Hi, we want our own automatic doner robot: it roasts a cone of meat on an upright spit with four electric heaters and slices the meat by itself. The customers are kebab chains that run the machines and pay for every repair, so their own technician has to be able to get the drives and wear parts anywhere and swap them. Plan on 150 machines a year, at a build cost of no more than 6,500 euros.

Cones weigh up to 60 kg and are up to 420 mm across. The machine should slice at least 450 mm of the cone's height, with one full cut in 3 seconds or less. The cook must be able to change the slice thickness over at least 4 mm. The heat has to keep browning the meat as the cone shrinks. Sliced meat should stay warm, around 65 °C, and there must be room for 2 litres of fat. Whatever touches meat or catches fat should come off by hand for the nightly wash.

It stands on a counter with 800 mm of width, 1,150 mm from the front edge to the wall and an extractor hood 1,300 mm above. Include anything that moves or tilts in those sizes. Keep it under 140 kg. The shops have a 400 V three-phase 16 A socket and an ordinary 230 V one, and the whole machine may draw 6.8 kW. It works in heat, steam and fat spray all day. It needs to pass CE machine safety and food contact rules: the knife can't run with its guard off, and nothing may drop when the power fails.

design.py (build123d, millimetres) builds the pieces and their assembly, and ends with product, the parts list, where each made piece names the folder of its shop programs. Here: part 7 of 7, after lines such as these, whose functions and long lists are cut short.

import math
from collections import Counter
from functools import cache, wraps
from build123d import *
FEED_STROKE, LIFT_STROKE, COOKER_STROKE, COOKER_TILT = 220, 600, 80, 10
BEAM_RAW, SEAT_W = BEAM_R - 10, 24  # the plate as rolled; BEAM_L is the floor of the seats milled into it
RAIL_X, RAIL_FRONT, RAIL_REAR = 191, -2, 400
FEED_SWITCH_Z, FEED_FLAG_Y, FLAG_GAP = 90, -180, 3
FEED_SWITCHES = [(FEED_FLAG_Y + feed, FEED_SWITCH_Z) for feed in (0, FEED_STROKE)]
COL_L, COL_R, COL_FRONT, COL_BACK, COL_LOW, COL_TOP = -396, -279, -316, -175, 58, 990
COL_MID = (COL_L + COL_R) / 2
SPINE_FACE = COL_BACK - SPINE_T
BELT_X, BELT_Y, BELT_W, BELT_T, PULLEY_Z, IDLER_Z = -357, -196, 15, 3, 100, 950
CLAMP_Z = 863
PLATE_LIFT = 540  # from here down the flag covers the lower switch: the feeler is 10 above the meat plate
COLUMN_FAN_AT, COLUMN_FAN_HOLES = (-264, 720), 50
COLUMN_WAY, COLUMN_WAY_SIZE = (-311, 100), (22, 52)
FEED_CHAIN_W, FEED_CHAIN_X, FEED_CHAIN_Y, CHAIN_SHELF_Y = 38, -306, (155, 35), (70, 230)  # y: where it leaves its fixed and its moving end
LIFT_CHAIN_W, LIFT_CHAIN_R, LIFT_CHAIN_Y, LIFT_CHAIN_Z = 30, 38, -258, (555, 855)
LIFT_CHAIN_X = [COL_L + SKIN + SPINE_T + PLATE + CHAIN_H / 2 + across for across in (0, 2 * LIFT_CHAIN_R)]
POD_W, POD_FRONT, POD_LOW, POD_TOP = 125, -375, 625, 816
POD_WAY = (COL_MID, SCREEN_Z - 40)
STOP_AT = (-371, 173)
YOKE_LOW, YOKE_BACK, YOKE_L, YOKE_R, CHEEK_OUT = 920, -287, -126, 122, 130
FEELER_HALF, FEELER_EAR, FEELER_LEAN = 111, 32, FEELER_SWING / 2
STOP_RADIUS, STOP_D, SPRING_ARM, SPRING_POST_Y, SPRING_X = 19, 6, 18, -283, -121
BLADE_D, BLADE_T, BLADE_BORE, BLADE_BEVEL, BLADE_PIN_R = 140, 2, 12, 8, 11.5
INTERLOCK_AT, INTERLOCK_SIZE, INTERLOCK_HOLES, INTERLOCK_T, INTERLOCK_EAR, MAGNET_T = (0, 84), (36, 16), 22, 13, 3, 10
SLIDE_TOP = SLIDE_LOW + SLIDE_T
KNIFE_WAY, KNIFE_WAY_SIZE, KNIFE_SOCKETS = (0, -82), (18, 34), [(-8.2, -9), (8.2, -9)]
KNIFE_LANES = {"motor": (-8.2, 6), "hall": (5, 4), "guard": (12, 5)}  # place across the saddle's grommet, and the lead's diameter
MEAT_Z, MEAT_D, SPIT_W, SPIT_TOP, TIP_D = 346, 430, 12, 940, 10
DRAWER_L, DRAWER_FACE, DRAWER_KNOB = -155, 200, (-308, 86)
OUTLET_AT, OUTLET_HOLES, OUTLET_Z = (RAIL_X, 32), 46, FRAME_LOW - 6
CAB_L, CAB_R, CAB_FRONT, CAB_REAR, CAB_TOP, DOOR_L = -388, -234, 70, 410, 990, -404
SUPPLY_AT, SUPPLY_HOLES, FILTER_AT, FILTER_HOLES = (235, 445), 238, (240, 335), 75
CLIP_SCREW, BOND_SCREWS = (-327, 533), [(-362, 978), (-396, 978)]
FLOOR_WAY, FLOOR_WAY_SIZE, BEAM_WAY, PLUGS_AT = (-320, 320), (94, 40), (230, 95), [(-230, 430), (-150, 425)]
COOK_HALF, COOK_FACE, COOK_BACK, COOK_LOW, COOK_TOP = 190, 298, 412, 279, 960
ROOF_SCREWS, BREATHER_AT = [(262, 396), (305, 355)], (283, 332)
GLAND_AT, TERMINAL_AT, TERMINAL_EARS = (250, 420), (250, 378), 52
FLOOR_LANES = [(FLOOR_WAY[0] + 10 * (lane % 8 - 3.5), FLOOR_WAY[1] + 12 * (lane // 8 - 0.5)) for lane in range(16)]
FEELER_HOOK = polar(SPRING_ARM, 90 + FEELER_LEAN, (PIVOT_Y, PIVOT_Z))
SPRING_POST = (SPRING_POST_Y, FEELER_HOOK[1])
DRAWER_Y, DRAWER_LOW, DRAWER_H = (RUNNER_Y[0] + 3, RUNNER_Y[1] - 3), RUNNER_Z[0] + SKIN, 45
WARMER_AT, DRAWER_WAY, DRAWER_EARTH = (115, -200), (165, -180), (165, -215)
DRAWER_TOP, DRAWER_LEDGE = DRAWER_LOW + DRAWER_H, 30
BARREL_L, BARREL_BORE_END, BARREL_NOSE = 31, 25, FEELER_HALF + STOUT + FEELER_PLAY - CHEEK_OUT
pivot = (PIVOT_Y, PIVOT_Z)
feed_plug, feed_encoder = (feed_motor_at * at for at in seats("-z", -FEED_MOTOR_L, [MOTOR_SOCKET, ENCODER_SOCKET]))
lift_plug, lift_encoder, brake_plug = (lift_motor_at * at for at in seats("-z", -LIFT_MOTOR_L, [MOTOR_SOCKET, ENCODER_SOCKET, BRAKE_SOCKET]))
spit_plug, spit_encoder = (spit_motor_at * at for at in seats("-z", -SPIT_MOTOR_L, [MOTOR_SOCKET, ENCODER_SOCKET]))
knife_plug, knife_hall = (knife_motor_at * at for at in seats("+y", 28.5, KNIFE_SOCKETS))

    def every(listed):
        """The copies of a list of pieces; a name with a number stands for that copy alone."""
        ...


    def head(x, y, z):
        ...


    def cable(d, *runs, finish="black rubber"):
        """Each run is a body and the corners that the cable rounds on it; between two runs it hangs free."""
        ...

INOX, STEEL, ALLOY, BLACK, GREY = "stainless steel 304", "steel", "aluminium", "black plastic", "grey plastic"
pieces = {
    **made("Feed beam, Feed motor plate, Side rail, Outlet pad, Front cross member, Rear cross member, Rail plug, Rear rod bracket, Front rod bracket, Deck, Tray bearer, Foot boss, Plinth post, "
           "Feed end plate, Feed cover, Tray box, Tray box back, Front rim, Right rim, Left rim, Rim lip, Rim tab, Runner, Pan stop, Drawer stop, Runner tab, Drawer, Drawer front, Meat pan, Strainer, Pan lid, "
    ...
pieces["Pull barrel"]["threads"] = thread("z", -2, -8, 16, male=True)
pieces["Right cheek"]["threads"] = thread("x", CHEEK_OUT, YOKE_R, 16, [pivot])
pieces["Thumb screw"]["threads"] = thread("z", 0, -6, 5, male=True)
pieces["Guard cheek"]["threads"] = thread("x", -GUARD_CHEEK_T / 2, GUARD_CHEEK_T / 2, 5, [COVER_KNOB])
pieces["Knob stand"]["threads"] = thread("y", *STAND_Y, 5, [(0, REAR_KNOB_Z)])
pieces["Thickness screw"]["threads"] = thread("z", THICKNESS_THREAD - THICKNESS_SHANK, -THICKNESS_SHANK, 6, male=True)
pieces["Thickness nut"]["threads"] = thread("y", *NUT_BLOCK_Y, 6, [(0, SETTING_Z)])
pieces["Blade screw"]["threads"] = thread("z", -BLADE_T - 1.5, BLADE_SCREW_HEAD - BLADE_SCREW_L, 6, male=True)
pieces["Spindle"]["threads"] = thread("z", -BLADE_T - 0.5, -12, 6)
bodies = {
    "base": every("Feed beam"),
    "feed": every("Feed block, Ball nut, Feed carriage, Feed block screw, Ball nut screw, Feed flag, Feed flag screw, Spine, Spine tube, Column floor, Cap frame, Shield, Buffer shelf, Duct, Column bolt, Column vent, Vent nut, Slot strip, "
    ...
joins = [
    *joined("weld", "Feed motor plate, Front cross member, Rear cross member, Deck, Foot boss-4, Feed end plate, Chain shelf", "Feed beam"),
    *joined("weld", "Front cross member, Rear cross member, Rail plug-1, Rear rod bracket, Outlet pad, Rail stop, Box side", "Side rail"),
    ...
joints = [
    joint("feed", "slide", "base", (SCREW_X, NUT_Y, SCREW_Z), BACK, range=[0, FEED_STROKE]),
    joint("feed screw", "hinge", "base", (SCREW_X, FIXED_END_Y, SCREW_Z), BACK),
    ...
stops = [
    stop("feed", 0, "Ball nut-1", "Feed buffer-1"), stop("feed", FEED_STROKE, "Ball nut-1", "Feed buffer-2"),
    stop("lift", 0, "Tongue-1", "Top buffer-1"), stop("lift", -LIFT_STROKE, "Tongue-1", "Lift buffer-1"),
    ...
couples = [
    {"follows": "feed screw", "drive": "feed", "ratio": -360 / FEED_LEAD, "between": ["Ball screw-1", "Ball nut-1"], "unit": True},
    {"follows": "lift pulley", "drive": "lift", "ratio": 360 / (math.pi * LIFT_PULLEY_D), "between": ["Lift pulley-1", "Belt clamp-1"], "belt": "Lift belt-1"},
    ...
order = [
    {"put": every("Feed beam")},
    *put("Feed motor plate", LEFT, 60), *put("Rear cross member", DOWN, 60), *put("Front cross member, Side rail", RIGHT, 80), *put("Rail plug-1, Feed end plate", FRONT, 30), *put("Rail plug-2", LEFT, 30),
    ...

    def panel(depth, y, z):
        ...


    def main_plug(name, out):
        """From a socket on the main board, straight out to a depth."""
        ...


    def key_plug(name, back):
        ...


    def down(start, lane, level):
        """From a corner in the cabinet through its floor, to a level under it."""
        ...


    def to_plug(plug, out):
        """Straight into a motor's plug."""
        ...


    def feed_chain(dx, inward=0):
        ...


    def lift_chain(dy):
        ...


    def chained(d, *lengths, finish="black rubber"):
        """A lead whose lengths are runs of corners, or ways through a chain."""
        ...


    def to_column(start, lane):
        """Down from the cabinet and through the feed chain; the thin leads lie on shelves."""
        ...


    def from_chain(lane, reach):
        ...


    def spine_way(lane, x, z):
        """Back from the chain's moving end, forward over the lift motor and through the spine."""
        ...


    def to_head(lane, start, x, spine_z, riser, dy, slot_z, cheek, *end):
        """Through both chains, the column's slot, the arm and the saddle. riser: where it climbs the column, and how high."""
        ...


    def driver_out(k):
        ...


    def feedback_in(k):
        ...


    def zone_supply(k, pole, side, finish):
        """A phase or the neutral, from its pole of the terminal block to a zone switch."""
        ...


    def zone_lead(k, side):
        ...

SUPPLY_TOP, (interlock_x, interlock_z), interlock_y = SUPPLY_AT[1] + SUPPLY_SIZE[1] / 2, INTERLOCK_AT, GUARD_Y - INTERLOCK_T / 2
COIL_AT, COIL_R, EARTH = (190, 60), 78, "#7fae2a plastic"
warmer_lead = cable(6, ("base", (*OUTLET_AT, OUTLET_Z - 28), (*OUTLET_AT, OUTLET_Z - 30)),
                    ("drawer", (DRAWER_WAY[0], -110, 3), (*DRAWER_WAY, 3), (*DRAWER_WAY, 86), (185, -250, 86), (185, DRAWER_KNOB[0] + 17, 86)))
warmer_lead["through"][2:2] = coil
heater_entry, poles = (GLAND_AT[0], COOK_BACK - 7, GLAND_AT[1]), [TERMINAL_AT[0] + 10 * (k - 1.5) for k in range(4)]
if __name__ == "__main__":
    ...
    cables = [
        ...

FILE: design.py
        cable(3, ("base", (BOND_SCREWS[0][0], CAB_FRONT + 6, BOND_SCREWS[0][1]), (BOND_SCREWS[0][0], 100, BOND_SCREWS[0][1])),
              ("door", (BOND_SCREWS[1][0], 100, BOND_SCREWS[1][1]), (BOND_SCREWS[1][0], CAB_FRONT + 4, BOND_SCREWS[1][1])), finish=EARTH),

        cable(7, ("base", *driver_out(0), *down(driver_out(0)[1], 12, 215), (-300, 399, 205), *to_plug(feed_plug, 24))),
        cable(4, ("base", *feedback_in(0), *down(feedback_in(0)[1], 8, 190), (-315, 392, 185), *to_plug(feed_encoder, 17)), finish=GREY),
        cable(7, ("base", *driver_out(2), *down(driver_out(2)[1], 13, 125), (-270, BEAM_WAY[0], BEAM_WAY[1] + 4), (-180, BEAM_WAY[0], BEAM_WAY[1] + 4), (-180, 160, 61.5), (-209, 100, 61.5), *to_plug(spit_plug, 24))),

        cable(4, ("base", *feedback_in(2), *down(feedback_in(2)[1], 14, 125), (-262, BEAM_WAY[0] + 5.5, BEAM_WAY[1]), (-190, BEAM_WAY[0] + 5.5, BEAM_WAY[1]), (-200, 150, 69), (-202, 50, 69),
                  *to_plug(spit_encoder, 17)), finish=GREY),
        cable(6, ("base", panel(12, FILTER_AT[0] + 31, FILTER_AT[1] - 14), panel(12, 296, FILTER_AT[1] - 14), (*FLOOR_LANES[11], 310), (*FLOOR_LANES[11], 110), (-270, BEAM_WAY[0], BEAM_WAY[1] - 4),
                  (-170, BEAM_WAY[0], BEAM_WAY[1] - 4), (RAIL_X, BEAM_WAY[0], OUTLET_Z - 15), (RAIL_X, OUTLET_AT[1] + 18, OUTLET_Z - 15))),
        cable(3, ("base", *main_plug("feed rear", 118), *down(main_plug("feed rear", 118)[1], 10, 88), (BEAM_RAW - 14, 270, 80), (BEAM_RAW - 4, 190, 80), (BEAM_RAW - 4, 120, FEED_SWITCH_Z),
                  (BEAM_RAW - 4, FEED_SWITCHES[1][0] + 14, FEED_SWITCH_Z)), finish=GREY),
        cable(3, ("base", *main_plug("feed front", 118), *down(main_plug("feed front", 118)[1], 9, 80), (BEAM_RAW - 20, 270, 77), (BEAM_RAW - 3, 170, 77), (BEAM_RAW - 3, -100, 77), (BEAM_RAW - 4, -140, FEED_SWITCH_Z),
                  (BEAM_RAW - 4, FEED_SWITCHES[0][0] + 14, FEED_SWITCH_Z)), finish=GREY),
        *[chained(3, feed_chain(side * (FEED_CHAIN_W / 2 - 1.5)), finish=BLACK) for side in (-1, 1)],
        *[chained(3, lift_chain(side * (LIFT_CHAIN_W / 2 - 1.5)), finish=BLACK) for side in (-1, 1)],
        chained(7, *to_column(driver_out(1), "lift"), ("feed", *from_chain("lift", 24), (BELT_X + 12, 84, 160), *to_plug(lift_plug, 40))),
        chained(4, *to_column(feedback_in(1), "encoder"), ("feed", *from_chain("encoder", 30), (-375, 80, 170), *to_plug(lift_encoder, 26)), finish=GREY),
        chained(4, *to_column(main_plug("brake", 124), "brake"), ("feed", *from_chain("brake", 14), *to_plug(brake_plug, 26)), finish=GREY),
        chained(5, *to_column(main_plug("stop", 124), "stop"),
                ("feed", *spine_way("stop", -368, 116), (COLUMN_WAY[0], -226, 116), (STOP_AT[0], -240, STOP_AT[1]), (STOP_AT[0], COL_FRONT + 44, STOP_AT[1])), finish="yellow plastic"),
        chained(6, *to_column(main_plug("column", 124), "column"),
                ("feed", *spine_way("column", -354, 88), (COLUMN_WAY[0], -280, 88), (-330, -290, 200), (-346, -290, 740), *key_plug("column", -272)[::-1]), finish=GREY),
        to_head("motor", driver_out(3), -342, 97, (-360, 630), -8, 947, (-3, -3), *to_plug(knife_plug, 3)),
        to_head("hall", feedback_in(3), -361, 104, (-368, 640), -2, 940, (4, 0), *to_plug(knife_hall, 3)),
        to_head("guard", main_plug("guard", 124), -348, 110, (-374, 650), 3, 934, (-1, 4), *[head(KNIFE_LANES["guard"][0], KNIFE_WAY[1], z) for z in (SLIDE_TOP, -10)],
                head(42, KNIFE_WAY[1], -10), head(42, KNIFE_WAY[1], 40), head(42, interlock_y, interlock_z), head(interlock_x + INTERLOCK_SIZE[0] / 2, interlock_y, interlock_z)),
        chained(4, ("feed", *key_plug("sensor", -270), (-366, LIFT_CHAIN_Y + 8, 800), (-366, LIFT_CHAIN_Y + 8, 660), (LIFT_CHAIN_X[0], LIFT_CHAIN_Y + 8, 610), (LIFT_CHAIN_X[0], LIFT_CHAIN_Y + 8, LIFT_CHAIN_Z[0] + 10)),
                lift_chain(8),
                ("lift", (LIFT_CHAIN_X[1], LIFT_CHAIN_Y + 8, LIFT_CHAIN_Z[1] + 10), (LIFT_CHAIN_X[1], LIFT_CHAIN_Y + 8, 895), (-311, -233.3, 928), (-215, -233.3, 928), (-185, *pivot), (YOKE_L - 28, *pivot)), finish=GREY),
        cable(4, ("feed", *key_plug("screen", -285), (COL_MID, -285, POD_WAY[1]), (COL_MID, POD_FRONT + 44, POD_WAY[1])), finish=GREY),
        cable(3, ("feed", *key_plug("lift top", -250), (-360, -230, 895), (-360, SPINE_FACE - 4, 895), (-360, SPINE_FACE - 4, CLAMP_Z + 8.5)), finish=GREY),
        cable(3, ("feed", *key_plug("lift foot", -282), (-384, -282, 880), (-384, -222, 800), (-384, -222, 232), (-384, SPINE_FACE - 3.5, 232), (-360, SPINE_FACE - 3.5, 232),
                  (-360, SPINE_FACE - 3.5, CLAMP_Z - LIFT_STROKE - 8.5)), finish=GREY),
        cable(3, ("feed", *key_plug("fan", -288), (-387, -280, 780), (-387, -280, COLUMN_FAN_AT[1] + 30))),

        warmer_lead,
        cable(2.5, ("drawer", (*DRAWER_WAY, 76), (*DRAWER_EARTH, 76), (*DRAWER_EARTH, DRAWER_LOW + 6)), finish=EARTH),
        cable(4, ("drawer", (DRAWER_FACE - 30, *DRAWER_KNOB), (WARMER_AT[0], *DRAWER_KNOB), (WARMER_AT[0], -250, DRAWER_TOP - 10), (WARMER_AT[0], WARMER_AT[1] - 15, DRAWER_TOP - 10)), finish="white plastic"),
        cable(13, ("base", (PLUGS_AT[1][0] + 85, PLUGS_AT[1][1], 30), (-10, PLUGS_AT[1][1], 30), (-10, 485, 110)),
              ("tilt", (20, 485, GLAND_AT[1] - 40), (120, 485, GLAND_AT[1]), (GLAND_AT[0], 485, GLAND_AT[1]), heater_entry)),
        *[cable(3, ("tilt", heater_entry, (GLAND_AT[0], 389, GLAND_AT[1]), (x, 400, TERMINAL_AT[1] + 11)), finish=f"{colour} plastic") for x, colour in zip(poles, ("brown", "black", "grey", "blue"))],
        *[zone_supply(k, poles[k % 3], -1, "white plastic") for k in range(4)],
        *[zone_supply(k, poles[3], 1, "blue plastic") for k in range(4)],
        cable(3, ("tilt", heater_entry, (GLAND_AT[0], 394, GLAND_AT[1]), (*ROOF_SCREWS[0], 470), (*ROOF_SCREWS[0], COOK_TOP - 6)), finish=EARTH),
        *[zone_lead(k, side) for k in range(4) for side in (-1, 1)],
    ]

    product = {
        "name": "Wide-cut doner robot",
        "yearly": 150,
        "pieces": pieces,
        "bodies": bodies,
        "joins": joins,
        "joints": joints,
        "stops": stops,
        "couples": couples,
        "springs": [
            {"copy": "Feeler spring-1", "from": ["lift", [SPRING_X, *SPRING_POST]], "to": ["feeler", [SPRING_X, *FEELER_HOOK]]},
            {"copy": "Pull spring-1", "from": ["pull pin", [CHEEK_OUT + 5, *pivot]], "to": ["lift", [CHEEK_OUT + BARREL_BORE_END, *pivot]]},
        ],
        "drives": [
            {"joint": "feed", "by": ["Feed motor-1", "Feed rotor-1"], "rated": 110, "peak": 150, "speed": 100},  # 0.45 and 0.6 Nm on the 20 lead, less 20 N in guides and chain
            {"joint": "lift", "by": ["Lift motor-1", "Lift rotor-1"], "rated": 200, "peak": 400, "speed": 250, "brake": True},
            {"joint": "spit", "by": ["Spit motor-1", "Spit rotor-1"], "rated": 15, "peak": 20, "speed": 60},
            {"joint": "blade", "by": ["Knife motor-1", "Knife rotor-1"], "rated": 0.38, "peak": 1, "speed": 18000},
        ],
        "tools": [{"on": "Spindle housing-1", "at": head(0, 0, -BLADE_D / 2), "payload_kg": 2}, {"on": "Spit flange-1", "at": [0, 0, MEAT_Z], "payload_kg": 60}],
        "carries": [{"on": ["Meat plate-1"], "newtons": 600}],
        "cables": cables,
        "order": order,
        "show": [
            {"light": True, "move": {"spit": 120, "blade": 720}, "seconds": 1},
            {"move": {"feed": 115, "blade": 1440, "feeler": -FEELER_LEAN}, "seconds": 0.8},
            {"move": {"lift": -PLATE_LIFT, "feed": 150, "blade": 3600}, "seconds": 2, "steady": True},
            {"move": {"feed": 0, "blade": 4320, "feeler": 0}, "seconds": 0.8},
            {"move": {"lift": 0, "spit": 180, "blade": 5040}, "seconds": 1.4},
        ],
        "spec": {"size": [720, 920, 1150], "grams": 126000, "volts": 400, "watts": 6800,
                 "hot": {copy: degrees for name, degrees in (("Heater element", 750), ("Heater carrier", 550), ("Heater glass", 450), ("Heater insulation", 300), ("Warmer", 90)) for copy in every(name)}},
    }
